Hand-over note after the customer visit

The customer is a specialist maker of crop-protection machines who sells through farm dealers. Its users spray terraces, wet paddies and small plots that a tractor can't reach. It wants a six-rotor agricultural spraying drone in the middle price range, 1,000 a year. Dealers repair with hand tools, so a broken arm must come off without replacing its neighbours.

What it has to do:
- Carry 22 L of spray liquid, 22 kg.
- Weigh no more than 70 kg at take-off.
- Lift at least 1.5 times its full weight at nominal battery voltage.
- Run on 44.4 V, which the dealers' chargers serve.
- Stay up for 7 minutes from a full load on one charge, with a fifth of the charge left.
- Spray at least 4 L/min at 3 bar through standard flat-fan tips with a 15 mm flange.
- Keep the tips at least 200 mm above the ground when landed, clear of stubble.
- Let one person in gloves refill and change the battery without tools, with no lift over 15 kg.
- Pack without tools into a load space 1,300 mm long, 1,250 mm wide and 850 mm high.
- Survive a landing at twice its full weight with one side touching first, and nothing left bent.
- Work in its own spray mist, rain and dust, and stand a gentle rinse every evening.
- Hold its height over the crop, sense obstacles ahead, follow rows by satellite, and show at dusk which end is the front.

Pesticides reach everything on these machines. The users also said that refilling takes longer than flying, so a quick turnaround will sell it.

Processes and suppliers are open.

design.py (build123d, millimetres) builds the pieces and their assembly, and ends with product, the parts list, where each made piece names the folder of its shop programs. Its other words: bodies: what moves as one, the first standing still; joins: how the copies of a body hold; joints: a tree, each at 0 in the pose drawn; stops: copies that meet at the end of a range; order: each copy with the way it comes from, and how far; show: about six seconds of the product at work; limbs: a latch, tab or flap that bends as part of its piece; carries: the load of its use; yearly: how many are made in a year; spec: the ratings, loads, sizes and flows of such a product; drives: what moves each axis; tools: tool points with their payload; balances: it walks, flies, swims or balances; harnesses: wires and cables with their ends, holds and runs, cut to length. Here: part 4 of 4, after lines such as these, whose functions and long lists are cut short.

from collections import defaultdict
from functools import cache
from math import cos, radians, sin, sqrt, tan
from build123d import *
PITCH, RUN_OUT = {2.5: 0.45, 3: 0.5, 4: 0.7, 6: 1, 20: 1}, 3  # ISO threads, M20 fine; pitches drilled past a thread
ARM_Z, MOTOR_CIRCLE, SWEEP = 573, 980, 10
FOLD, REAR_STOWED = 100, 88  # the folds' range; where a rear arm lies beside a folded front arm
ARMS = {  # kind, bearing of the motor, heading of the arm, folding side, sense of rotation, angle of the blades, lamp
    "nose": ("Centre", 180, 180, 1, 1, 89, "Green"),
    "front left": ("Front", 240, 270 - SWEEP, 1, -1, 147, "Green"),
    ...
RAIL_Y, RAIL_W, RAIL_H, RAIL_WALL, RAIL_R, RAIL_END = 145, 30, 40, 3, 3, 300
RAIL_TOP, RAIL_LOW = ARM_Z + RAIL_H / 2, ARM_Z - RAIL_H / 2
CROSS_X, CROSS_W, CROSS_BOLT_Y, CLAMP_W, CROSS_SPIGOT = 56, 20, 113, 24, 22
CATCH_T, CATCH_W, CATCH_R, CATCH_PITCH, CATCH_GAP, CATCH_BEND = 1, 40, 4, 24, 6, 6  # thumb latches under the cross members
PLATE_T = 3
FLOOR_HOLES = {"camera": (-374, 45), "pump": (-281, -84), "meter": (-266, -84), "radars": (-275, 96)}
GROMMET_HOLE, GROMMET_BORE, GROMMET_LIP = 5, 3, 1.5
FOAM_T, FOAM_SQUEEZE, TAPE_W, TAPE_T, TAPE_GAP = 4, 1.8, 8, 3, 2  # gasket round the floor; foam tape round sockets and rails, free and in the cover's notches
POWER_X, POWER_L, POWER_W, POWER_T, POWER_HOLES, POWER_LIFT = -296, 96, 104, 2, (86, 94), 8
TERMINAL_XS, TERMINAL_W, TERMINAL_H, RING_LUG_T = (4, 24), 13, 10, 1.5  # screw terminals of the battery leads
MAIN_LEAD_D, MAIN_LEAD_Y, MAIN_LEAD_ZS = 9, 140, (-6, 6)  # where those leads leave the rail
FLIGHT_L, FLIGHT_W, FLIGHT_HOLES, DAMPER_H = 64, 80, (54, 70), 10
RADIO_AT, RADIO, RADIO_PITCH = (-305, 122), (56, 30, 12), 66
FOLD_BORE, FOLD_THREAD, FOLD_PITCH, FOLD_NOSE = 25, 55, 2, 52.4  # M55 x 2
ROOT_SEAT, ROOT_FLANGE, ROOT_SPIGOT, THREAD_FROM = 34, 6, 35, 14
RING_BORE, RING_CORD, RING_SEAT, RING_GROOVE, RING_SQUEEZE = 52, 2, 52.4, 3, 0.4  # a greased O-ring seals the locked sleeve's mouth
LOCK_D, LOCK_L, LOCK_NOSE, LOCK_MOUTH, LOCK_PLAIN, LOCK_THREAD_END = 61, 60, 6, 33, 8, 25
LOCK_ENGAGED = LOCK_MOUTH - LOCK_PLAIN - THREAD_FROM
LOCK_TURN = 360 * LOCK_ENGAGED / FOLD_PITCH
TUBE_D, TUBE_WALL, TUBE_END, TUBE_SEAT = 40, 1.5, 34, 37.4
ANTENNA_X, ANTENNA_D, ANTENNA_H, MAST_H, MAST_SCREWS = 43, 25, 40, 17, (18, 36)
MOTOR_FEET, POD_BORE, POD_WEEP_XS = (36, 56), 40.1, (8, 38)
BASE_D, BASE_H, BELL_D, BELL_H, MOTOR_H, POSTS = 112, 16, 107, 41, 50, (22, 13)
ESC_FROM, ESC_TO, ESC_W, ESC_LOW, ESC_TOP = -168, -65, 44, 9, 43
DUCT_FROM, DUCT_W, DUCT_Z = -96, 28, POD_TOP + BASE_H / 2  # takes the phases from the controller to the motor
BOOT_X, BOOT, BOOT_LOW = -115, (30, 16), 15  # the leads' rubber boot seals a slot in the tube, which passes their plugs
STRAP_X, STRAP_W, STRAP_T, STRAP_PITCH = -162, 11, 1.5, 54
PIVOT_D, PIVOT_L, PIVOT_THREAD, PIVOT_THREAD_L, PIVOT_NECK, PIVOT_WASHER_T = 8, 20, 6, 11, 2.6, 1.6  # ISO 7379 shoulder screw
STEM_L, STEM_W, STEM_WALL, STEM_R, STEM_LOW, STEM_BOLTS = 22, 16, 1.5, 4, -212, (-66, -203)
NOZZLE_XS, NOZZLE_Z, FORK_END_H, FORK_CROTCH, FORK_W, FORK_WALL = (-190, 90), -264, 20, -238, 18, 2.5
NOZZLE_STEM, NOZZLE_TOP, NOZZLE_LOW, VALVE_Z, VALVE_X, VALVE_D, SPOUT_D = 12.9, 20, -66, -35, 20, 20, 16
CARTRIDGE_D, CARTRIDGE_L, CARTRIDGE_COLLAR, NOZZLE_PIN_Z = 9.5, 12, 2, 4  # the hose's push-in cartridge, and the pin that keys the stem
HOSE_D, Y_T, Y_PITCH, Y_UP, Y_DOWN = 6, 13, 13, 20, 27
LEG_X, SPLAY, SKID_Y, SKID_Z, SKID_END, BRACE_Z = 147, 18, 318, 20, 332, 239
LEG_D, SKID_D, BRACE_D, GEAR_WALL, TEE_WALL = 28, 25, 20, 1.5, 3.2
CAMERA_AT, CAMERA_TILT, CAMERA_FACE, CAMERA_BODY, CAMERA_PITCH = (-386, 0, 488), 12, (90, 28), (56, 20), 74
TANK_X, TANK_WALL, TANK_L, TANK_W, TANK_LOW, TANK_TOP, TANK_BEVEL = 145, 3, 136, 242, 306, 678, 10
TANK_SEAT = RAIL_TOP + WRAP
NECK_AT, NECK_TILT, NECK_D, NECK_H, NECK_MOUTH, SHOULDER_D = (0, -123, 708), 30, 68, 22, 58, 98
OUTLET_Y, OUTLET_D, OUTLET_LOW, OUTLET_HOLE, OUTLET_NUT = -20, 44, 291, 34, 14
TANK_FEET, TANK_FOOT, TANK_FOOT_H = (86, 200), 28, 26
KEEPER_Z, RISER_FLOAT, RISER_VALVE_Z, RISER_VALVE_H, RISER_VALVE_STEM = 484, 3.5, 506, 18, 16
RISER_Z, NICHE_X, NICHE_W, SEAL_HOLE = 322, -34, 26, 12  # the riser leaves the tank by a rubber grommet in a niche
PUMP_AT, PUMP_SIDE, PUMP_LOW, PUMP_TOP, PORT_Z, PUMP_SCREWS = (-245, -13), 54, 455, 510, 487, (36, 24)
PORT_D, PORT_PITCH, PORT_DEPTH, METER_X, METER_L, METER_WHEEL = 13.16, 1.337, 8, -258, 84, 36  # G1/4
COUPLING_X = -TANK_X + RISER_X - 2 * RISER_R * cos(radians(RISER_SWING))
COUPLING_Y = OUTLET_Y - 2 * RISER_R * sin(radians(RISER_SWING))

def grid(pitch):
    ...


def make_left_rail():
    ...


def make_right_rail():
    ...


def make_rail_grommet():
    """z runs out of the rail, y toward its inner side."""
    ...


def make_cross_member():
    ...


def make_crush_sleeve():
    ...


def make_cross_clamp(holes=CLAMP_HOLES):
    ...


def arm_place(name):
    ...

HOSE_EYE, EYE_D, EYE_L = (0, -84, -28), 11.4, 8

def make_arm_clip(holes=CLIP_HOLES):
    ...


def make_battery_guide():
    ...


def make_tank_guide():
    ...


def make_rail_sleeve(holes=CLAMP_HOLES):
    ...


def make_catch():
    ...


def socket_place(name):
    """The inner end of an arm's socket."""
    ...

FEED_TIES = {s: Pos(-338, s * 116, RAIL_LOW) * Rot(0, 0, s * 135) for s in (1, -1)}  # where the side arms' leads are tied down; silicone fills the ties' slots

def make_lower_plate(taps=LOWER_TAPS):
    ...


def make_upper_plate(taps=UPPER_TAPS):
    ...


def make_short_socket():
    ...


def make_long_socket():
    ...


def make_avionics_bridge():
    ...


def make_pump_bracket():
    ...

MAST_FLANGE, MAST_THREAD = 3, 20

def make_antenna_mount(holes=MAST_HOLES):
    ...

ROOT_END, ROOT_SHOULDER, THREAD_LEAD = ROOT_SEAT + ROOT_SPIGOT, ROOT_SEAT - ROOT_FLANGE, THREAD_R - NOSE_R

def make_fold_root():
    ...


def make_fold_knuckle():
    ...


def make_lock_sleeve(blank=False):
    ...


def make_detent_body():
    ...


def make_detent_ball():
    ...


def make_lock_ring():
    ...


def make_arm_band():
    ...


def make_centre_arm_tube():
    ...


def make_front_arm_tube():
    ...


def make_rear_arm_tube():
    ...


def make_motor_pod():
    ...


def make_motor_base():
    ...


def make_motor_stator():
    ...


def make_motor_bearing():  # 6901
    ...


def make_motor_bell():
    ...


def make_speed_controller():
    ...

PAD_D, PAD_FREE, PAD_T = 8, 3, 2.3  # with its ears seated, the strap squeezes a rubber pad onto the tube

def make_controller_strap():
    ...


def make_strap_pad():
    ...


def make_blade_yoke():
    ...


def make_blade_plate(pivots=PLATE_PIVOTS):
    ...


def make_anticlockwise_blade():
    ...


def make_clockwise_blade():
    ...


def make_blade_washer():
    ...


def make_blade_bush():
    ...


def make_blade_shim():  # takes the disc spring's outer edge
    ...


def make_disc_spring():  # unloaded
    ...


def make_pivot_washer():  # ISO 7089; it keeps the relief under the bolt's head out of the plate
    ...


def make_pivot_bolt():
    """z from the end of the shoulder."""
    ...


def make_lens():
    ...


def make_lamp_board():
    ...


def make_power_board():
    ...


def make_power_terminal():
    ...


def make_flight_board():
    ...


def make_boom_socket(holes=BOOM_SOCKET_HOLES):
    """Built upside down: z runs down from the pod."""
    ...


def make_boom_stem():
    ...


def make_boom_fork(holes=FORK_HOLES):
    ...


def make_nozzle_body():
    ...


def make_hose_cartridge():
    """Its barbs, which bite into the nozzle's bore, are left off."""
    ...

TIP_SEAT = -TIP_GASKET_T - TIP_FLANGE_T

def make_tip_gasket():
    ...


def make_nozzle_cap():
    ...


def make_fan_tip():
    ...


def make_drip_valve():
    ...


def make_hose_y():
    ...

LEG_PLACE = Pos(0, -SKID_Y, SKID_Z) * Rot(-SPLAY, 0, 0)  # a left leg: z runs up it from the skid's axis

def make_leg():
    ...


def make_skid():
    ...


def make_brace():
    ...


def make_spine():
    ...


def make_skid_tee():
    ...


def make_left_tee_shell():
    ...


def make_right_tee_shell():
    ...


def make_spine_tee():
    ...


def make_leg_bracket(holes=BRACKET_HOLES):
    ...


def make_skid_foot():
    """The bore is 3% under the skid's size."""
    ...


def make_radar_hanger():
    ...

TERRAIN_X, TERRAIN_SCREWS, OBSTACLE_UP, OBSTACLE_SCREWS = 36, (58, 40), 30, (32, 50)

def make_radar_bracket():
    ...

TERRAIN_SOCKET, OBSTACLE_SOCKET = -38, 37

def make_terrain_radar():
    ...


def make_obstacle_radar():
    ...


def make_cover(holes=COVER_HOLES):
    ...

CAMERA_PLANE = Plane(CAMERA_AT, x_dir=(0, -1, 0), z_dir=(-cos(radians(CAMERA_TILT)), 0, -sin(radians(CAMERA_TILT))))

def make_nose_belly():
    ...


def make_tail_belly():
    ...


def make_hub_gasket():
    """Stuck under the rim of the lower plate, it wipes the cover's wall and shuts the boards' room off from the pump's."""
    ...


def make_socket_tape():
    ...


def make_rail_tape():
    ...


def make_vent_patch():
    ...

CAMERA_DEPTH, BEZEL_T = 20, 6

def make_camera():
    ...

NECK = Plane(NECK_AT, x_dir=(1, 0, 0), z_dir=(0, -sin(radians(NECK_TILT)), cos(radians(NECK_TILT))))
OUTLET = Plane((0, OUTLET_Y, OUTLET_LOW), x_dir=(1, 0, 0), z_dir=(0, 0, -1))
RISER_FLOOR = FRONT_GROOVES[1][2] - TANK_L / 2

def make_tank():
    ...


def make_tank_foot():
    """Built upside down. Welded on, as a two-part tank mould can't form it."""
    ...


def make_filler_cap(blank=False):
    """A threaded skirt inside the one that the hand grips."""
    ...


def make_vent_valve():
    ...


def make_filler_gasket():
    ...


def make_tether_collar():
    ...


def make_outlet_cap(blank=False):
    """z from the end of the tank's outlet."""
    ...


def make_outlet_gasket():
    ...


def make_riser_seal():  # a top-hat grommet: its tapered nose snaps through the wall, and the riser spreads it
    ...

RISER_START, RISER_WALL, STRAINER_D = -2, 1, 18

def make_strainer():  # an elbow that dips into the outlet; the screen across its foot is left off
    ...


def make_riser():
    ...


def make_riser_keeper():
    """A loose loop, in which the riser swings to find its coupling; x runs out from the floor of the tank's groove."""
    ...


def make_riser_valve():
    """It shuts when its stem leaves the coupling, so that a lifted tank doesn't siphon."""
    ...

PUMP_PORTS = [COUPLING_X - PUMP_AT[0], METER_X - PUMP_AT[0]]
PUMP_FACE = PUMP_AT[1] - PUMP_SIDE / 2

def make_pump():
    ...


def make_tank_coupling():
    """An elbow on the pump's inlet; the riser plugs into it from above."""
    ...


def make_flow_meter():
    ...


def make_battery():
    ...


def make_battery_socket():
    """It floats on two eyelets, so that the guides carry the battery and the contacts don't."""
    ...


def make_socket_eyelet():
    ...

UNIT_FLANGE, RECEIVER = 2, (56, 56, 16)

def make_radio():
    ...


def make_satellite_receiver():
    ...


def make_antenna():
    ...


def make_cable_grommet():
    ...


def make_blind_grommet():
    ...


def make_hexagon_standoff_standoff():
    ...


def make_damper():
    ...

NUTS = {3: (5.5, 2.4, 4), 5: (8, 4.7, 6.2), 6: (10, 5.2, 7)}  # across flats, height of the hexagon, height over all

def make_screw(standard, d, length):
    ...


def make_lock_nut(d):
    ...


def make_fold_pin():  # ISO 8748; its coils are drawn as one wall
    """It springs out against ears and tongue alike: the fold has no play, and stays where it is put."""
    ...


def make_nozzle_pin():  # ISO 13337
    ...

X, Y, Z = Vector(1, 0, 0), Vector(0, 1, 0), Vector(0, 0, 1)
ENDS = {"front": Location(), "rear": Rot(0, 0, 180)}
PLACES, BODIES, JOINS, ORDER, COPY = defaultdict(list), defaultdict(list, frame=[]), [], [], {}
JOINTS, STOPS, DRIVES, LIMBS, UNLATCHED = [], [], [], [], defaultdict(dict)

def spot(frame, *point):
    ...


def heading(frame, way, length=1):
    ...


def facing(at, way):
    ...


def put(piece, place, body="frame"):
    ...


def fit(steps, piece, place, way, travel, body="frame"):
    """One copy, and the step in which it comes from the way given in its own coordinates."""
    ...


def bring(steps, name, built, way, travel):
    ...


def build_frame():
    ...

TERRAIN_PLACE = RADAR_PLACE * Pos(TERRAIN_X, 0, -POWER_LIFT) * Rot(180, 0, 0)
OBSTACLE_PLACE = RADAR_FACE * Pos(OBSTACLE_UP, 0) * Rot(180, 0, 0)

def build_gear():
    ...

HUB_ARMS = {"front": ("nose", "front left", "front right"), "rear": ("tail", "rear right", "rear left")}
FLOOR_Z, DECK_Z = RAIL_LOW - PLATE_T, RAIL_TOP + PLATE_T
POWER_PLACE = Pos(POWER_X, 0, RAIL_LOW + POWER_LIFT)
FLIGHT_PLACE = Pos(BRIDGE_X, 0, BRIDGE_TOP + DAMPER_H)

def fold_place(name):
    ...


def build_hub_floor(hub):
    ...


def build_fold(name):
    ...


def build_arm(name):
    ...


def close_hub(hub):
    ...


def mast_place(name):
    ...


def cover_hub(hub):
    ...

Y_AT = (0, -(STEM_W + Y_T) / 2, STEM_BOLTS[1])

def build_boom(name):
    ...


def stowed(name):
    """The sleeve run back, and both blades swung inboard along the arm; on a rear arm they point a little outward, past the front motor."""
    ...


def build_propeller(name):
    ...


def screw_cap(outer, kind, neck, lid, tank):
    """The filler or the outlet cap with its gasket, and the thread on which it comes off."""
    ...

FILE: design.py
def build_tank(hub):
    at, body, steps = ENDS[hub] * Pos(-TANK_X, 0), hub + " tank", []
    neck = at * NECK.location
    tank = fit(steps, "Tank", at, Z, 10, body)
    for x, y in grid(TANK_FEET):
        JOINS.append([fit(steps, "Tank foot", at * Pos(x, y, TANK_LOW) * Rot(0, 0, 180 * (y < 0)) * Rot(180, 0, 0), Z, 10, body), tank, "weld"])
    seal = fit(steps, "Riser seal", at * facing((NICHE_X, OUTLET_Y, RISER_Z), -X), Z, 15, body)
    riser = fit(steps, "Riser", at, -X, 45, body)
    keeper = fit(steps, "Riser keeper", at * Pos(RISER_FLOOR, OUTLET_Y, KEEPER_Z) * Rot(0, 0, 180), X, 25, body)
    strainer, off = put("Strainer", at * Pos(0, OUTLET_Y, RISER_Z), body), STRAINER_D / 2 + RISER_START + 0.3
    steps.append({"put": [strainer], "path": [spot(ENDS[hub], off, 0, 0), [0, 0, -50]]})
    JOINS.extend([[seal, tank, "snap"], [riser, seal, "press"], [keeper, tank, "weld"], [strainer, riser, "press"]])
    screw_cap(steps, "Outlet", at * OUTLET.location, hub + " drain", body)
    JOINS.append([fit(steps, "Riser valve", ENDS[hub] * Pos(COUPLING_X, COUPLING_Y, RISER_VALVE_Z), -Z, 15, body), riser, "press"])  # its push-in collet
    JOINS.append([fit(steps, "Tether collar", neck * Pos(0, 0, -NECK_H), Z, 45, body), tank, "weld"])
    bring(ORDER, body, steps, [0, 0, 1], TANK_LIFT)
    screw_cap(ORDER, "Filler", neck, hub + " cap", body)
    JOINTS.append({"name": body, "type": "slide", "on": "frame", "moves": body, "at": spot(at, 0, 0, TANK_SEAT), "axis": [0, 0, 1], "range": [0, TANK_LIFT],
                   "comes_out": True, "after": UNLATCHED[body], "holds_by": "hand"})
    STOPS.append({"joint": body, "at": 0, "between": [tank, COPY["bracket", hub == "rear", -1]]})


TANK_LIFT, BATTERY_LIFT = 420, 350
build_frame()
build_gear()
for hub in ENDS:
    build_hub_floor(hub)
for name in ARMS:
    build_fold(name)
    build_arm(name)
for hub in ENDS:
    close_hub(hub)
for hub in ENDS:
    cover_hub(hub)
BOOMS = [name for name in ARMS if ARMS[name][0] != "Centre"]
for name in BOOMS:
    build_boom(name)
for name in ARMS:
    build_propeller(name)
for hub in ENDS:
    build_tank(hub)
fit(ORDER, "Battery", Location(), Z, BATTERY_LIFT, "battery")
JOINTS.append({"name": "battery", "type": "slide", "on": "frame", "moves": "battery", "at": [0, 0, RAIL_TOP], "axis": [0, 0, 1], "range": [0, BATTERY_LIFT],
               "comes_out": True, "after": UNLATCHED["battery"], "holds_by": "hand"})
STOPS.append({"joint": "battery", "at": 0, "between": ["Battery-1", "Cross member-1"]})


# ---------------------------------------------------------------- wiring and hoses
# Rails
#   VBAT 44.4 V   battery (own switch, two 100 A fuses side by side on each of two outputs) > socket > an AWG4 pair to each power board
#                 A hub takes 85 A in loaded hover, 200 A at 1.75 times the loaded weight, and 270 A until the flight controller cuts it back to 180 A, within 10 s
#   ARM1 to 3     60 A fuse on the power board > XT90 > AWG10 pair > speed controller; 28 A in loaded hover, 90 A for seconds
#   VAUX 44.4 V   1 A fuse on each power board > looms > a diode for each on the flight board, so either output keeps it alive
#   VPUMP 44.4 V  2 A fuse on each power board > its pump, 1 A
#   +12V 1.4 A    flight board > a fuse each for radio with camera, both radars, satellite receiver
#   +5V 0.3 A     flight board > a fuse for each flow meter, and +3V3 for the controller and its sensors
# Drivers and inputs
#   each motor    its speed controller (80 A, 100 A for 10 s, sensorless): feed and throttle pairs through the fold, three phases in the unit's duct
#   each lamp     5 V from its speed controller
#   each pump     its own driver, PWM from the flight board by loom and power board; the flow meter's pulses go back the same way
#   radars and satellite receiver: a CAN bus each, with 120 ohm at both ends; radio: serial port
#   The pilot's stop command drops all throttles, the battery's switch cuts everything. Plugs under the covers are packed with contact grease.

VOLTS, HOVER_AMPS, PHASE_AMPS, ARM_FUSE = 44.4, 28, 42, 60
LOOM = ["VAUX", "GND", "+12V", "+5V", "M1", "M2", "M3", "PUMP1", "FLOW1", "CUR1", "CANH", "CANL"]
FRONT_NETS = {"VAUX": "VAUX_FRONT", "+12V": "+12V_FRONT", "+5V": "+5V_FRONT"}  # the looms' nets on the flight board
REAR_NETS = {"VAUX": "VAUX_REAR", "+12V": "+12V_REAR", "+5V": "+5V_REAR", "M1": "M4", "M2": "M5", "M3": "M6", "PUMP1": "PUMP2", "FLOW1": "FLOW2", "CUR1": "CUR2", "CANH": "CAN2H", "CANL": "CAN2L"}
CAN_PINS, RADIO_PINS = ["+12V", "GND", "CANH", "CANL"], ["+12V_RADIO", "GND", "TX", "RX"]
M8_CAN_PINS = ["+12V", "CANH", "GND", "CANL"]  # CiA 303-1
PUMP_PINS, METER_PINS = ["VPUMP", "GND", "PUMP1"], ["+5V", "GND", "FLOW1"]
COLOURS = ["red", "black", "yellow", "orange", "white", "grey", "violet", "brown", "pink", "turquoise", "green", "blue"]
HOSE_TIE_X, HOSE_TIE_Z = -330, -110  # on the arm, and on the boom's stem
HARNESSES = []


def plug(board, ref, **more):
    return {"board": board, "ref": ref, **more}


def port(copy, by, frame, at, out, row=None, **more):
    return {"on": copy, "by": by, "at": spot(frame, *at), "out": heading(frame, out), **({"row": heading(frame, row)} if row else {}), **more}


def tie(copy, frame, at, along):
    return {"tie": copy, "at": spot(frame, *at), "along": heading(frame, along)}


def bedded(copy, frame, at, along):
    """A bead of silicone."""
    return {"by": "glue", "on": copy, "at": spot(frame, *at), "along": heading(frame, along)}


def via(frame, *points):
    return [spot(frame, *point) for point in points]


def harness(name, after, a, b, run, holds=None, cover=None, **what):
    HARNESSES.append({"name": name, "after": after, "ends": {"a": a, "b": b}, "holds": holds or {},
                      "runs": [{"via": ["a", *run, "b"], **({"cover": cover} if cover else {})}], **what})


def straight(nets, size, amps):
    """Pin to like pin; the supply is on the first two."""
    return [[net, f"a.{k + 1}", f"b.{k + 1}", f"{size} {COLOURS[k]}", amps if k < 2 or "+12V" in net else 0.02] for k, net in enumerate(nets)]


def cable(nets, amps, kind="2x2x0.08 screened twisted pair cable", d=GROMMET_BORE + 0.2, a=None, b=None):
    """a, b: the nets in the order of that end's pins, where it has an order of its own."""
    return [{"kind": kind, "d": d, "from": "a", "to": "b",
             "cores": [[net, *(str((pins or nets).index(net) + 1) for pins in (a, b)), COLOURS[k], amps if k < 2 or "+12V" in net else 0.02] for k, net in enumerate(nets)]}]


def loom(renamed):
    return [f"{net}>{renamed[net]}" if net in renamed else net for net in LOOM]


def through_floor(hub, lead):
    return {"floor": {"by": COPY["grommet", hub, lead], "at": spot(ENDS[hub], *FLOOR_HOLES[lead], RAIL_LOW - PLATE_T / 2), "along": [0, 0, -1]}}


def wire_arm(hub, k, name):
    at, socket, esc, board = arm_place(name), socket_place(name), COPY["esc", name], COPY["power", hub]
    boot, keyed = at * Pos(BOOT_X, 0, BOOT_LOW), "each lead reaches only the socket before its own arm"
    pins = dict(zip("1234", via(boot, (0, -2.8, 0), (0, 2.8, 0), (-4, -0.7, 0), (-4, 0.7, 0))))
    power, signal, through = (49, 82, 690) if k else (47, 80, 490)
    fork = tie(COPY["floor", hub], ENDS[hub] * FEED_TIES[2 * k - 3], (0, 0, 5.6), X) if k else {"at": spot(socket, 10, 0, 0), "along": heading(socket, X)}
    HARNESSES.append({
        "name": name + " arm feed", "after": f"@{name} arm",
        "ends": {"power": plug(board, f"J{2 + k}", keyed=keyed), "signal": plug(board, f"J{5 + k}", keyed=keyed), "esc": port(esc, "lead", boot, (-1, 0, 0), -Z, pins=pins)},
        "holds": {"fork": fork},
        "runs": [["power", power, "fork"], ["signal", signal, "fork"],
                 {"via": ["fork", through, spot(socket, 30, 0, 0), spot(fold_place(name), 0, 0, 0), spot(boot, -30, 0, -24), "esc"], "cover": "braid"}],
        "wires": [["GND", "power.1", "esc.1", "AWG10 silicone black", HOVER_AMPS], [f"ARM{k + 1}", "power.2", "esc.2", "AWG10 silicone red", HOVER_AMPS],
                  [f"M{k + 1}", "signal.1", "esc.3", "AWG26 silicone white", 0.01], ["GND", "signal.2", "esc.4", "AWG26 silicone black", 0.01]]})
    harness(name + " phases", esc, port(esc, "lead", at, (DUCT_FROM, 0, DUCT_Z), X, Y, pitch=6), port(COPY["motor", name], "lead", at, (-BASE_D / 2, 0, DUCT_Z), -X, Y, pitch=6),
            [-DUCT_FROM - BASE_D / 2 + 1], wires=[[net, f"a.{n}", f"b.{n}", f"AWG10 silicone {colour}", PHASE_AMPS] for n, net, colour in ((1, "U", "yellow"), (2, "V", "blue"), (3, "W", "orange"))])
    harness(name + " lamp", COPY["lamp", name], port(esc, "lead", boot, (9, 0, 0), -Z, Y),
            plug(COPY["lamp", name], "J1", out=heading(at, -X)), [190, *via(at, (-85, 8, -12), (-50, -10, -10), (-20, 10, -10), (8, -6, -12))], wires=straight(["+5V", "GND"], "AWG26 silicone", 0.25))


def wire_hub(hub):
    end, board, side = ENDS[hub], COPY["power", hub], 1 if hub == "front" else -1  # side: where the right rail lies, seen from this hub
    leads = (("VBAT", "red", 5, 292, 160, [(-326, 119, 584), (-314, 74, 584), (-294, 34, 578)]), ("BAT-", "black", -5, 294, 170, [(-326, 119, 574), (-304, 82, 581), (-277, 40, 579)]))
    for (net, colour, across, in_rail, in_hub, way), x, z in zip(leads, TERMINAL_XS, reversed(MAIN_LEAD_ZS)):
        inlet = end * Pos(-12, side * (RAIL_Y + across), RAIL_TOP - RAIL_WALL)
        mouth = {"by": COPY["rail grommet", side], "at": spot(end, -RAIL_END, side * MAIN_LEAD_Y, ARM_Z + z), "along": heading(end, -X)}
        lug = port(COPY["terminal", hub, x], "ring M6", end * POWER_PLACE, (x, 0, POWER_T + TERMINAL_H), Y * side, Z, fitted_in_place=True)
        harness(f"{hub} {colour} battery lead", f"@{hub} hub", port("Battery socket-1", "lead", inlet, (0, 0, 0), -X - Z), lug,
                [in_rail, *via(inlet, (-40, 0, z / 2 - 17), (-150, 0, z - 17)), "mouth", in_hub, *via(end, *((u, side * v, w) for u, v, w in way))], {"mouth": mouth}, "braid",
                wires=[[net, "a.1", "b.1", f"AWG4 silicone {colour}", 3 * HOVER_AMPS + 1]])
    harness(hub + " pump", COPY["pump", hub], plug(board, "J9", fitted_in_place=True), port(COPY["pump", hub], "lead", end, (PUMP_AT[0] - 15, PUMP_AT[1] - 19, PUMP_TOP), Z, X),
            [40, "floor", 80], through_floor(hub, "pump"), cables=cable(PUMP_PINS, 1, "3x0.14 cable"))
    harness(hub + " flow meter", COPY["meter", hub], plug(board, "J10", fitted_in_place=True), port(COPY["meter", hub], "lead", end, (METER_X - 8, PUMP_FACE - METER_WHEEL, PORT_Z + 11), Z, X),
            [39, "floor", 56], through_floor(hub, "meter"), cables=cable(METER_PINS, 0.02, "3x0.14 cable"))
    for k, name in enumerate(HUB_ARMS[hub]):
        wire_arm(hub, k, name)


def wire_avionics():
    front, rear, flight, receiver, duct = ENDS["front"], ENDS["rear"], "Flight board-1", "Satellite receiver-1", 5.5 - RAIL_Y
    harness("front loom", "@front avionics", plug("Power board-1", "J8"), plug(flight, "J1", keyed="12 ways"), [100, [-333, -18, 594], [-346, 6, 616]],
            cover="braid", wires=straight(loom(FRONT_NETS), "AWG28 PTFE", 0.4))
    harness("rear loom", "@front avionics", plug("Power board-2", "J8"), plug(flight, "J2", keyed="13 ways"),
            [220, [334, 0, 602], [342, -60, 590], [336, -112, 587], "rear", 596, "front", 190, [-325, -115, 586], [-335, -65, 588], [-352, -30, 616]],
            {hub: bedded(COPY["rail", False], front, (s * (RAIL_END - 3), duct, RAIL_TOP - RAIL_WALL - 2.3), -X) for hub, s in (("rear", 1), ("front", -1))},
            cables=cable(loom(REAR_NETS), 0.4, "6x2x0.08 screened twisted pair cable", 4.2))
    radio = Pos(*RADIO_AT, DECK_Z + RADIO[2] / 2 + 1)
    harness("radio", "Radio-1", plug(flight, "J3", keyed="the lead is too short for any other socket"), port("Radio-1", "JST GH 4", radio, (-21, -RADIO[1] / 2, 0), -Y, X, keyed="no other lead reaches it"),
            [92, [-308, 60, 633], [-329, 78, 616]], cover="braid", wires=straight(RADIO_PINS, "AWG26 silicone", 0.9))
    harness("camera", "Radio-1", port("Radio-1", "JST GH 5", radio, (-RADIO[0] / 2, 0, 0), -X, Y, fitted_in_place=True), port("Camera-1", "lead", CAMERA_PLANE.location, (0, 0, -CAMERA_DEPTH), -Z, X),
            [145, [-365, 105, 606], [-372, 62, 604], "floor", 125, [-342, 42, 516], [-338, 15, 500]], through_floor("front", "camera"), cables=cable(["+12V", "GND", "VIDEO+", "VIDEO-"], 0.5))
    leg, clear = rear * Pos(LEG_X, 0) * LEG_PLACE, 1.8
    holds = {**through_floor("front", "radars"), **{f"leg {k}": tie("Leg-4", leg, (0, LEG_D / 2 + clear, along), -Z) for k, along in ((1, 470), (2, 310))},
             **{f"brace {k}": tie("Brace-1", front, (BRACE_D / 2 + clear - LEG_X, y, BRACE_Z), -Y) for k, y in ((1, 150), (2, 80))}}
    harness("radars", "@front hub", plug("Power board-1", "J11", fitted_in_place=True), port("Terrain radar-1", "M8 4", TERRAIN_PLACE, (TERRAIN_SOCKET, 0, 7), -X, Y, keyed="pins in, sockets out"),
            [56, [-275, 82, 573], "floor", 215, [-258, 94, 508], [-228, 138, 500], [-178, 150, 498], "leg 1", 162, "leg 2", 106, [-139, 203, 265], "brace 1", 72, "brace 2", 165, [-90, 50, 222], [-50, 25, 206]],
            holds, cables=cable(CAN_PINS, 0.3, b=M8_CAN_PINS))
    harness("obstacle radar", "Terrain radar-1", port("Terrain radar-1", "M8 4", TERRAIN_PLACE, (35, 0, 7), X, Y, keyed="pins in, sockets out"), port("Obstacle radar-1", "lead", OBSTACLE_PLACE, (30, 0, 0), -Z, Y),
            [210, [-236, 24, 204], [-210, 52, 225], [-182, 40, 258], [-186, 10, 275]], cables=cable(CAN_PINS, 0.2, a=M8_CAN_PINS))
    face, on_receiver = -RECEIVER[0] / 2, rear * FLIGHT_PLACE
    harness("satellite receiver", "@rear avionics", plug("Power board-2", "J11", keyed="the lead is too short for any other socket"), port(receiver, "JST GH 4", on_receiver, (face, 0, 9), -X, Y),
            [160, *via(rear, (-280, 68, 575), (-300, 58, 598), (-335, 30, 610), (-340, 5, 630))], cables=cable(CAN_PINS, 0.2, d=2.6))
    for name, s in (("rear right", -1), ("rear left", 1)):
        mast = mast_place(name)
        harness(name + " antenna", COPY["antenna", name], port(COPY["antenna", name], "lead", mast, (0, 0, MAST_H - 8), -Z),
                port(receiver, "SMA", on_receiver, (face, s * 18, 9), -X, keyed="each lead comes up on its own side"),
                [285, *via(mast, (-14, 0, -8), (-85, 0, -8)), *via(rear, (-362, s * 68, 588), (-356, s * 35, 622))], cables=[{"kind": "coax 1.13", "d": 1.13, "from": "a", "to": "b"}])


def plumb(name):
    """The nose pump feeds the left booms, the tail pump the right ones."""
    hub, at, kind = "front" if "left" in name else "rear", arm_place(name), ARMS[name][0]
    end, near, under = ENDS[hub], name in HUB_ARMS[hub], -(TUBE_D + HOSE_D) / 2 - 0.2
    hose = [{"kind": f"6 mm hose, {'black' if kind == 'Front' else 'white'}", "d": HOSE_D, "from": "a", "to": "b"}]
    holds = {"arm": tie(COPY["tube", name], at * Rot(-25, 0, 0), (HOSE_TIE_X, 0, under), X), "stem": tie(COPY["stem", name], at, (0, -(STEM_W + HOSE_D) / 2 - 0.2, HOSE_TIE_Z), -Z)}
    branch = at * Pos(Y_AT)
    run = [480, *via(end, (-285, -185, 505), (-380, -270, 538))]
    if not near:
        holds["eye"] = {"by": COPY["clip", hub == "rear"], "at": spot(end * Pos(CROSS_X * (1 if hub == "front" else -1), -RAIL_Y, ARM_Z), *HOSE_EYE), "along": heading(end, X)}
        to_eye, onward = (365, 555) if hub == "front" else (260, 625)
        run = [to_eye, *via(end, (-225, -170, 492), (-LEG_X, -200, 520)), "eye", onward, *via(end, (260, -230, 532), (385, -305, 532))]
    harness(name + " hose", f"@{name} boom", port(COPY["meter", hub], "fitting", end, (METER_X + (-1 if near else 1) * Y_PITCH / 2, PUMP_FACE - METER_L, PORT_Z), -Y),
            port(COPY["y", name], "fitting", branch, (0, 0, Y_UP), Z), [*run, "arm", 362 if kind == "Front" else 368, *via(at, (-182, -13, -38), (-50, -16, -48)), "stem", 74], holds, cables=hose)
    loops = ([240, *via(at, (-45, -17, -264), (-105, -15, -245), (-165, -5, -216))], [160, *via(at, (28, -17, -260), (50, -15, -234), (68, -6, -214))])
    for x, s, loop in zip(NOZZLE_XS, (-1, 1), loops):
        harness(f"{name} {'inner' if s < 0 else 'outer'} nozzle hose", COPY["inlet", name, x], port(COPY["y", name], "fitting", branch, (s * Y_PITCH / 2, 0, -Y_DOWN), -Z),
                port(COPY["inlet", name, x], "fitting", at, (x, 0, NOZZLE_Z + NOZZLE_TOP + CARTRIDGE_COLLAR), Z), loop, cables=hose)


for hub in ENDS:
    wire_hub(hub)
wire_avionics()
for name in BOOMS:
    plumb(name)


# ---------------------------------------------------------------- assembly and product

def copies(name, piece):
    return [place * piece for place in PLACES[name]]


if __name__ == "__main__":
    assembly = Compound(children=[
        *copies("Left rail", make_left_rail()),  # Left rail
        *copies("Crush sleeve", make_crush_sleeve()),  # Crush sleeve
        *copies("Rail sleeve", make_rail_sleeve()),  # Rail sleeve
        *copies("Cross clamp", make_cross_clamp()),  # Cross clamp
        *copies("Arm clip", make_arm_clip()),  # Arm clip
        *copies("Leg bracket", make_leg_bracket()),  # Leg bracket
        *copies("Catch", make_catch()),  # Catch
        *copies("Cross member", make_cross_member()),  # Cross member
        *copies("Right rail", make_right_rail()),  # Right rail
        *copies("Battery socket", make_battery_socket()),  # Battery socket
        *copies("Socket eyelet", make_socket_eyelet()),  # Socket eyelet
        *copies("Rail grommet", make_rail_grommet()),  # Rail grommet
        *copies("Battery guide", make_battery_guide()),  # Battery guide
        *copies("Tank guide", make_tank_guide()),  # Tank guide
        *copies("Spine", make_spine()),  # Spine
        *copies("Spine tee", make_spine_tee()),  # Spine tee
        *copies("Brace", make_brace()),  # Brace
        *copies("Radar hanger", make_radar_hanger()),  # Radar hanger
        *copies("Leg", make_leg()),  # Leg
        *copies("Left tee shell", make_left_tee_shell()),  # Left tee shell
        *copies("Right tee shell", make_right_tee_shell()),  # Right tee shell
        *copies("Skid", make_skid()),  # Skid
        *copies("Skid tee", make_skid_tee()),  # Skid tee
        *copies("Skid foot", make_skid_foot()),  # Skid foot
        *copies("Radar bracket", make_radar_bracket()),  # Radar bracket
        *copies("Obstacle radar", make_obstacle_radar()),  # Obstacle radar
        *copies("Standoff", make_hexagon_standoff_standoff()),  # Standoff
        *copies("Terrain radar", make_terrain_radar()),  # Terrain radar
        *copies("Lower plate", make_lower_plate()),  # Lower plate
        *copies("Hub gasket", make_hub_gasket()),  # Hub gasket
        *copies("Cable grommet", make_cable_grommet()),  # Cable grommet
        *copies("Blind grommet", make_blind_grommet()),  # Blind grommet
        *copies("Short socket", make_short_socket()),  # Short socket
        *copies("Fold root", make_fold_root()),  # Fold root
        *copies("Detent body", make_detent_body()),  # Detent body
        *copies("Detent ball", make_detent_ball()),  # Detent ball
        *copies("Socket tape", make_socket_tape()),  # Socket tape
        *copies("Rail tape", make_rail_tape()),  # Rail tape
        *copies("Pump bracket", make_pump_bracket()),  # Pump bracket
        *copies("Power board", make_power_board()),  # Power board
        *copies("Power terminal", make_power_terminal()),  # Power terminal
        *copies("Pump", make_pump()),  # Pump
        *copies("Tank coupling", make_tank_coupling()),  # Tank coupling
        *copies("Flow meter", make_flow_meter()),  # Flow meter
        *copies("Long socket", make_long_socket()),  # Long socket
        *copies("Lock ring", make_lock_ring()),  # Lock ring
        *copies("Fold knuckle", make_fold_knuckle()),  # Fold knuckle
        *copies("Fold pin", make_fold_pin()),  # Fold pin
        *copies("Lock sleeve", make_lock_sleeve()),  # Lock sleeve
        *copies("Motor pod", make_motor_pod()),  # Motor pod
        *copies("Motor base", make_motor_base()),  # Motor base
        *copies("Motor bell", make_motor_bell()),  # Motor bell
        *copies("Motor stator", make_motor_stator()),  # Motor stator
        *copies("Motor bearing", make_motor_bearing()),  # Motor bearing
        *copies("Centre arm tube", make_centre_arm_tube()),  # Centre arm tube
        *copies("Arm band", make_arm_band()),  # Arm band
        *copies("Speed controller", make_speed_controller()),  # Speed controller
        *copies("Strap pad", make_strap_pad()),  # Strap pad
        *copies("Controller strap", make_controller_strap()),  # Controller strap
        *copies("Lamp board", make_lamp_board()),  # Lamp board
        *copies("Green lens", make_lens()),  # Green lens
        *copies("Front arm tube", make_front_arm_tube()),  # Front arm tube
        *copies("Rear arm tube", make_rear_arm_tube()),  # Rear arm tube
        *copies("Red lens", make_lens()),  # Red lens
        *copies("Upper plate", make_upper_plate()),  # Upper plate
        *copies("Avionics bridge", make_avionics_bridge()),  # Avionics bridge
        *copies("Damper", make_damper()),  # Damper
        *copies("Flight board", make_flight_board()),  # Flight board
        *copies("Radio", make_radio()),  # Radio
        *copies("Satellite receiver", make_satellite_receiver()),  # Satellite receiver
        *copies("Nose belly", make_nose_belly()),  # Nose belly
        *copies("Camera", make_camera()),  # Camera
        *copies("Cover", make_cover()),  # Cover
        *copies("Vent patch", make_vent_patch()),  # Vent patch
        *copies("Tail belly", make_tail_belly()),  # Tail belly
        *copies("Antenna mount", make_antenna_mount()),  # Antenna mount
        *copies("Antenna", make_antenna()),  # Antenna
        *copies("Boom fork", make_boom_fork()),  # Boom fork
        *copies("Boom stem", make_boom_stem()),  # Boom stem
        *copies("Boom socket", make_boom_socket()),  # Boom socket
        *copies("Hose Y", make_hose_y()),  # Hose Y
        *copies("Nozzle body", make_nozzle_body()),  # Nozzle body
        *copies("Nozzle pin", make_nozzle_pin()),  # Nozzle pin
        *copies("Hose cartridge", make_hose_cartridge()),  # Hose cartridge
        *copies("Tip gasket", make_tip_gasket()),  # Tip gasket
        *copies("Fan tip", make_fan_tip()),  # Fan tip
        *copies("Drip valve", make_drip_valve()),  # Drip valve
        *copies("Nozzle cap", make_nozzle_cap()),  # Nozzle cap
        *copies("Blade yoke", make_blade_yoke()),  # Blade yoke
        *copies("Blade washer", make_blade_washer()),  # Blade washer
        *copies("Blade bush", make_blade_bush()),  # Blade bush
        *copies("Blade shim", make_blade_shim()),  # Blade shim
        *copies("Disc spring", make_disc_spring()),  # Disc spring
        *copies("Pivot washer", make_pivot_washer()),  # Pivot washer
        *copies("Pivot bolt", make_pivot_bolt()),  # Pivot bolt
        *copies("Anticlockwise blade", make_anticlockwise_blade()),  # Anticlockwise blade
        *copies("Blade plate", make_blade_plate()),  # Blade plate
        *copies("Clockwise blade", make_clockwise_blade()),  # Clockwise blade
        *copies("Tank", make_tank()),  # Tank
        *copies("Tank foot", make_tank_foot()),  # Tank foot
        *copies("Strainer", make_strainer()),  # Strainer
        *copies("Riser keeper", make_riser_keeper()),  # Riser keeper
        *copies("Outlet gasket", make_outlet_gasket()),  # Outlet gasket
        *copies("Outlet cap", make_outlet_cap()),  # Outlet cap
        *copies("Riser seal", make_riser_seal()),  # Riser seal
        *copies("Riser", make_riser()),  # Riser
        *copies("Riser valve", make_riser_valve()),  # Riser valve
        *copies("Tether collar", make_tether_collar()),  # Tether collar
        *copies("Filler cap", make_filler_cap()),  # Filler cap
        *copies("Vent valve", make_vent_valve()),  # Vent valve
        *copies("Filler gasket", make_filler_gasket()),  # Filler gasket
        *copies("Battery", make_battery()),  # Battery
        *copies("Button screw M3x10", make_screw("ISO7380", 3, 10)),  # Button screw M3x10
        *copies("Button screw M3x16", make_screw("ISO7380", 3, 16)),  # Button screw M3x16
        *copies("Button screw M3x20", make_screw("ISO7380", 3, 20)),  # Button screw M3x20
        *copies("Button screw M3x30", make_screw("ISO7380", 3, 30)),  # Button screw M3x30
        *copies("Button screw M3x35", make_screw("ISO7380", 3, 35)),  # Button screw M3x35
        *copies("Button screw M3x4", make_screw("ISO7380", 3, 4)),  # Button screw M3x4
        *copies("Button screw M3x5", make_screw("ISO7380", 3, 5)),  # Button screw M3x5
        *copies("Button screw M3x6", make_screw("ISO7380", 3, 6)),  # Button screw M3x6
        *copies("Button screw M3x8", make_screw("ISO7380", 3, 8)),  # Button screw M3x8
        *copies("Button screw M4x10", make_screw("ISO7380", 4, 10)),  # Button screw M4x10
        *copies("Button screw M4x16", make_screw("ISO7380", 4, 16)),  # Button screw M4x16
        *copies("Button screw M4x30", make_screw("ISO7380", 4, 30)),  # Button screw M4x30
        *copies("Button screw M4x8", make_screw("ISO7380", 4, 8)),  # Button screw M4x8
        *copies("Button screw M6x10", make_screw("ISO7380", 6, 10)),  # Button screw M6x10
        *copies("Cap screw M2.5x8", make_screw("ISO4762", 2.5, 8)),  # Cap screw M2.5x8
        *copies("Cap screw M3x40", make_screw("ISO4762", 3, 40)),  # Cap screw M3x40
        *copies("Cap screw M3x45", make_screw("ISO4762", 3, 45)),  # Cap screw M3x45
        *copies("Cap screw M4x10", make_screw("ISO4762", 4, 10)),  # Cap screw M4x10
        *copies("Cap screw M5x55", make_screw("ISO4762", 5, 55)),  # Cap screw M5x55
        *copies("Countersunk screw M3x8", make_screw("ISO10642", 3, 8)),  # Countersunk screw M3x8
        *copies("Lock nut M3", make_lock_nut(3)),  # Lock nut M3
        *copies("Lock nut M5", make_lock_nut(5)),  # Lock nut M5
        *copies("Lock nut M6", make_lock_nut(6)),  # Lock nut M6
        *copies("Tapping screw 2.2x9.5", make_screw("TAPPING", 2.2, 9.5)),  # Tapping screw 2.2x9.5
    ])


def thread(male, d, pitch, start, end):
    return {"male": male, "d": d, "pitch": pitch, "from": list(start), "to": list(end)}


def tapped(d, places, way, depth):
    return [thread(False, d, PITCH[d], at, Vector(at) + way * depth) for at in places]


def made(material, finish, *names, **more):
    return {name: {"folder": name.lower().replace(" ", "_"), "material": material, "finish": finish, **more} for name in names}


def bought(what, material, finish, grams, threads=()):
    return {"bought": what, "material": material, "finish": finish, "grams": grams, **({"threads": list(threads)} if threads else {})}


ALLOY, NYLON, ANODISED, BLACK, RED, WHITE = "aluminium 6061-T6", "PA6-GF30", "black anodised", "black plastic", "#e01418 plastic", "#e6e6e6 plastic"
MOTOR = "drive unit 12S, IPX6: brushless outrunner motor 9616, 100 KV, wired to its potted sensorless speed controller, 80 A, 100 A for 10 s, with 5 V lamp output"
INLET = "floating blind-mate anti-spark battery socket, two pairs of 8 mm contacts, 60 V 200 A a pair, 300 A for 10 s, with eyelets and potted leads"
TAPE = f"self-adhesive closed-cell EPDM foam tape {TAPE_W} x {TAPE_T}"
PLUNGER = "smooth ball plunger 4 x 11, stainless, 12 to 22 N"
STANDARDS = {"Cap": "ISO4762", "Button": "ISO7380", "Countersunk": "ISO10642", "Tapping": "TAPPING"}
PORT_THREAD = thread(True, PORT_D, PORT_PITCH, (0, 0, 0), (0, PORT_DEPTH, 0))
PIECES = {
    **made(ALLOY, ANODISED, "Left rail", "Right rail", "Cross member", "Lower plate", "Upper plate", "Short socket", "Long socket", "Centre arm tube", "Front arm tube", "Rear arm tube",
           "Motor pod", "Blade yoke", "Blade plate", "Boom stem", "Leg", "Skid", "Brace", "Spine", "Radar hanger", "Crush sleeve"),
    **made("aluminium 7075-T6", ANODISED, "Fold root", threads=[thread(True, FOLD_THREAD, FOLD_PITCH, (-THREAD_FROM, 0, 0), (RING_GROOVE - ROOT_SHOULDER, 0, 0))]),
    **made("aluminium 7075-T6", ANODISED, "Fold knuckle"),
    **made("aluminium 5052-H32", ANODISED, "Avionics bridge", "Pump bracket", "Radar bracket"),
    **made("stainless steel 304", "black paint", "Controller strap"),
    **made("stainless steel 304", "#e6e6e6 paint", "Riser"),
    **made("stainless spring steel 301", "stainless steel", "Catch"),
    **made(NYLON, BLACK, "Cross clamp", "Arm clip", "Rail sleeve", "Leg bracket", "Skid tee", "Left tee shell", "Right tee shell", "Spine tee", "Arm band", "Boom socket", "Boom fork"),
    **made(NYLON, BLACK, "Lock sleeve", threads=[thread(False, FOLD_THREAD, FOLD_PITCH, (0, 0, LOCK_PLAIN), (0, 0, LOCK_THREAD_END))]),
    **made(NYLON, BLACK, "Antenna mount", threads=[thread(False, MAST_THREAD, 1, (0, 0, MAST_H), (0, 0, 0))]),
    **made("acetal (POM)", RED, "Nozzle body", "Nozzle cap"),
    **made("acetal (POM)", BLACK, "Battery guide", "Tank guide"),
    **made("ASA", RED, "Cover", "Nose belly", "Tail belly"),
    **made("PC", "#18a030 plastic", "Green lens", folder="lens"),
    **made("PC", "#c01018 plastic", "Red lens", folder="lens"),
    **made("HDPE", WHITE, "Tank", "Tank foot", "Tether collar", "Riser keeper"),
    **made("PP", WHITE, "Filler cap", "Outlet cap"),
    **made("rubber FKM", "black rubber", "Filler gasket"),
    **made("rubber EPDM", "black rubber", "Skid foot", "Rail grommet"),
    **made("foam", "black rubber", "Hub gasket"),  # closed-cell EPDM
    **made("FR4", "green", "Power board", "Flight board", "Lamp board"),
    "Motor base": bought(MOTOR, "aluminium", ANODISED, 170, tapped(4, [(x, y, 0) for x, y in grid(MOTOR_FEET)], Z, 8)),
    "Motor stator": bought(MOTOR, "copper on silicon steel", "copper", 390),
    "Motor bearing": bought(MOTOR, "bearing steel", "steel", 11),
    "Motor bell": bought(MOTOR, "aluminium and steel", ANODISED, 230, tapped(4, [(x, y, MOTOR_H) for x, y in grid(POSTS)], -Z, 10)),
    "Speed controller": bought(MOTOR, "aluminium", ANODISED, 240, tapped(3, [(STRAP_X, s * STRAP_PITCH / 2, ESC_LOW) for s in (1, -1)], Z, 9)),
    "Anticlockwise blade": bought("folding propeller blade 34.7 x 11 CCW", "carbon-filled nylon", "#2c2c2e plastic", 75),
    "Clockwise blade": bought("folding propeller blade 34.7 x 11 CW", "carbon-filled nylon", "#2c2c2e plastic", 75),
    "Blade washer": bought("PTFE washer 8.2 x 20 x 0.5", "PTFE", BLACK, 0.3),
    "Blade bush": bought("wrapped composite bush 8 x 10 x 8", "mild steel strip with sintered bronze and PTFE lining", "tin-plated steel", 1.7),
    "Blade shim": bought("shim washer 8.2 x 18 x 0.5, hard stainless", "stainless spring steel", "stainless steel", 0.8),
    "Disc spring": {**bought("disc spring DIN 2093 C, 16 x 8.2 x 0.4, 154 N, stainless", "stainless spring steel", "stainless steel", 0.47), "flexible": True},
    "Pivot washer": {"bought": "ISO7089 M8", "material": "stainless steel A2", "finish": "blackened steel"},
    "Pivot bolt": bought("shoulder screw 8 x 20, M6, ISO 7379, 12.9, black zinc flake", "alloy steel 12.9", "blackened steel", 15.1,
                         [thread(True, PIVOT_THREAD, PITCH[PIVOT_THREAD], (0, 0, -PIVOT_NECK), (0, 0, -PIVOT_THREAD_L))]),
    "Battery": bought("plug-in lithium battery 12S 44.4 V 28 Ah 25C in a keyed hard case, with protection, thermistor, switch, display of charge and blown fuses, and two outputs, each with two slow 100 A fuses side by side",
                      "PC-ABS", "#c8c8c8 plastic", 8400),
    "Battery socket": bought(INLET, "PA6-GF30 V0", BLACK, 95),
    "Socket eyelet": bought(INLET, "stainless steel", "stainless steel", 0.8),
    "Power terminal": bought("board power terminal M6, 13 x 13 x 10, 25 pins, 250 A", "brass", "tin-plated steel", 14, tapped(6, [(0, 0, TERMINAL_H)], -Z, TERMINAL_H - 0.5)),
    "Pump": bought("brushless diaphragm pump 48 V 45 W, 3.5 L/min, 5 bar, PWM input", "PP", BLACK, 340,
                   [*tapped(4, [(-PUMP_SIDE / 2, y, PORT_Z + z) for y, z in grid(PUMP_SCREWS)], X, 8),
                    *(thread(False, PORT_D, PORT_PITCH, (x, -PUMP_SIDE / 2, PORT_Z), (x, PORT_DEPTH + 2 - PUMP_SIDE / 2, PORT_Z)) for x in PUMP_PORTS)]),
    "Tank coupling": bought("self-closing swivel elbow coupling G1/4 for an 8 mm stem, FKM seal", "acetal", BLACK, 12, [PORT_THREAD]),

    "Flow meter": bought("turbine flow meter 5 V, 0.3 to 6 L/min, swivel G1/4 to two 6 mm push-in outlets", "acetal", BLACK, 45, [PORT_THREAD]),
    "Hose Y": bought("push-in Y fitting for 6 mm hose", "acetal", BLACK, 11),
    "Drip valve": bought("anti-drip diaphragm valve, 20 mm bayonet, opens at 0.7 bar, FKM", "acetal", RED, 9),
    "Fan tip": bought("flat fan spray tip 110-015, 0.59 L/min at 3 bar", "acetal", RED, 1.5),
    "Tip gasket": bought("nozzle gasket 15 x 9 x 2.5, FKM", "rubber FKM", "black rubber", 0.5),
    "Hose cartridge": bought("barbed push-in cartridge 9.5 x 12 for 6 mm hose, FKM seal", "acetal", BLACK, 1.5),
    "Riser valve": bought("self-closing coupling plug, 8 mm stem, push-in for 8 mm tube, FKM seal", "acetal", BLACK, 5),
    "Strainer": bought("suction strainer 18 mm, 50-mesh stainless screen, with a push-in elbow for 8 mm tube", "PP", WHITE, 7),
    "Outlet gasket": bought("flat gasket 45 x 34 x 2.5, FKM", "rubber FKM", "black rubber", 3),
    "Riser seal": bought("top-hat grommet for 8 mm tube in a 12 mm hole, 3 mm wall, FKM", "rubber FKM", "black rubber", 1.6),
    "Vent valve": bought("umbrella vent valve 14 mm", "silicone", "#c8c8c8 plastic", 0.3),
    "Camera": bought("720p pilot camera with two lamps, 12 V 6 W, IP67, with a potted lead", "ABS", BLACK, 55, tapped(3, [(s * CAMERA_PITCH / 2, 0, 0) for s in (1, -1)], Z, 4.5)),
    "Obstacle radar": bought("24 GHz obstacle radar, 12 V 2 W, IP67, CAN with 120 ohm terminator, potted lead", "ABS", BLACK, 95, tapped(3, [(x, y, 0) for x, y in grid(OBSTACLE_SCREWS)], Z, 8)),
    "Terrain radar": bought("24 GHz terrain radar, 12 V 1.5 W, IP67, CAN in and out on M8 sockets", "ABS", BLACK, 70),
    "Radio": bought("2.4 GHz control and video link, 12 V 5 W, with built-in aerials and a fused camera output", "ABS", BLACK, 45),
    "Satellite receiver": bought("dual-antenna RTK receiver with compass, 12 V 2 W, CAN with 120 ohm terminator", "aluminium", ANODISED, 85),
    "Antenna": bought("helical satellite antenna 25 x 40, M20 x 1, with lead", "ABS", BLACK, 20, [thread(True, MAST_THREAD, 1, (0, 0, 0), (0, 0, -8))]),
    "Cable grommet": {**bought("rubber grommet for a 5 mm hole, 5 x 3, 3 mm panel", "rubber EPDM", "black rubber", 0.2), "flexible": True},
    "Blind grommet": {**bought("rubber grommet, blind, for a 5 mm hole, 3 mm panel", "rubber EPDM", "black rubber", 0.3), "flexible": True},
    "Socket tape": bought(TAPE, "foam", "black rubber", 0.6),
    "Rail tape": bought(TAPE, "foam", "black rubber", 0.5),
    "Vent patch": bought("self-adhesive polyester-backed membrane vent 12.7 mm, IP67", "PET", BLACK, 0.05),
    "Standoff": bought("hexagon standoff M3 x 8, female-female, 5.5 across flats, brass", "brass", "brass", 1.41,
                       [*tapped(3, [(0, 0, 0)], Z, POWER_LIFT / 2), *tapped(3, [(0, 0, POWER_LIFT)], -Z, POWER_LIFT / 2)]),
    "Damper": bought("rubber buffer mount 9 x 10 M3, two tapped holes", "rubber NR on steel", "black rubber", 2, [*tapped(3, [(0, 0, 0)], Z, 4.3), *tapped(3, [(0, 0, DAMPER_H)], -Z, 4.3)]),
    "Fold pin": bought("coiled spring pin ISO 8748 6 x 26, heavy duty, stainless", "stainless spring steel", "stainless steel", 4.3),
    "Detent body": bought(PLUNGER, "stainless steel", "stainless steel", 0.7),
    "Detent ball": bought(PLUNGER, "hardened stainless steel", "stainless steel", 0.11),
    "Strap pad": {"bought": f"FOOT {PAD_D}x{PAD_FREE}"},
    "Lock ring": {"bought": f"ORING {RING_BORE}x{RING_CORD}", "material": "rubber FKM", "finish": "black rubber"},
    "Nozzle pin": {**bought("slotted spring pin ISO 13337 3 x 16, light duty, stainless", "stainless spring steel", "stainless steel", 0.3), "flexible": True},
    **{f"Lock nut M{d}": {"bought": f"ISO10511 M{d}", "material": "stainless steel A2", "finish": "blackened steel"} for d in NUTS},
    **{name: {"bought": f"{STANDARDS[name.split()[0]]} {name.split()[-1]}", "material": "stainless steel A2", "finish": "blackened steel"} for name in PLACES if " screw " in name},
}
PEAK_THRUST, TANK_LOAD = 215, 11  # newtons a rotor; kilograms a tank


def spin(turns):
    return {name + " rotor": ARMS[name][4] * 360 * turns for name in ARMS}


def stowing(*kinds):
    return {joint: value for name in ARMS for joint, value in stowed(name).items() if any(kind in joint for kind in kinds)}


def folding(angle, *kinds):
    return {name + " fold": angle for name in ARMS if ARMS[name][0] in kinds}


def unscrewed(share):
    return {f"{name} lock.{way}": share * amount for name in ARMS for way, amount in (("turn", LOCK_TURN), ("slide", LOCK_ENGAGED))}


def catches(angle):
    return {catch: angle for held in UNLATCHED.values() for catch in held}


product = {
    "name": "Six-rotor crop-spraying drone, 22 L",
    "yearly": 1000,
    "pieces": PIECES,
    "bodies": dict(BODIES),
    "joins": JOINS,
    "joints": JOINTS,
    "stops": STOPS,
    "limbs": LIMBS,
    "drives": DRIVES,
    "tools": [{"on": f"Tank-{k + 1}", "at": spot(end, -TANK_X, 0, (TANK_LOW + TANK_TOP) / 2), "payload_kg": TANK_LOAD} for k, end in enumerate(ENDS.values())],
    "balances": True,
    "harnesses": HARNESSES,
    "order": ORDER,
    "carries": [{"on": [f"Tank-{k}"], "newtons": 10 * TANK_LOAD} for k in (1, 2)],
    "show": [
        {"move": stowing("detent"), "seconds": 0.1},
        {"move": unscrewed(1), "seconds": 0.3},
        {"move": {**stowing("slide", "rotor", "jaw"), **catches(CATCH_BEND)}, "seconds": 0.3},
        {"move": {**stowing("blade"), **dict.fromkeys(UNLATCHED, 200)}, "seconds": 0.5},
        {"move": {**folding(FOLD, "Front"), **dict.fromkeys(UNLATCHED, 0)}, "seconds": 0.6},
        {"move": {**folding(FOLD, "Centre"), **folding(REAR_STOWED, "Rear"), **catches(0)}, "seconds": 0.5},
        {"move": folding(0, "Centre", "Rear"), "seconds": 0.5},
        {"move": folding(0, "Front"), "seconds": 0.6},
        {"move": {**dict.fromkeys(stowing("blade", "jaw"), 0), **unscrewed(1)}, "seconds": 0.4},
        {"move": unscrewed(0), "seconds": 0.3},
        {"move": dict.fromkeys(stowing("detent"), 0), "seconds": 0.1},
        {"light": True, "seconds": 0.2},
        {"move": spin(3), "seconds": 2.2, "steady": True}],
    "spec": {
        "grams": 34000,
        "volts": VOLTS,
        "flows": [  # from a tank to its hoses, and from a hose to a tip; couplings, pump and drip valve are drawn open
            {"of": "water", "bar": 0, "in": [-TANK_X, OUTLET_Y, TANK_LOW + 10], "out": [METER_X + Y_PITCH / 2, PUMP_FACE - METER_L + 2, PORT_Z], "bore": 3},
            {"of": "water", "bar": 3, "in": spot(PLACES["Nozzle body"][0], 0, 0, NOZZLE_TOP - 2), "out": spot(PLACES["Nozzle body"][0], 0, 0, NOZZLE_LOW + TIP_SEAT), "bore": 1}],
        "loads": [{"on": COPY["pod", name], "newtons": PEAK_THRUST, "way": [0, 0, 1]} for name in ("nose", "front left", "rear left")]},
}
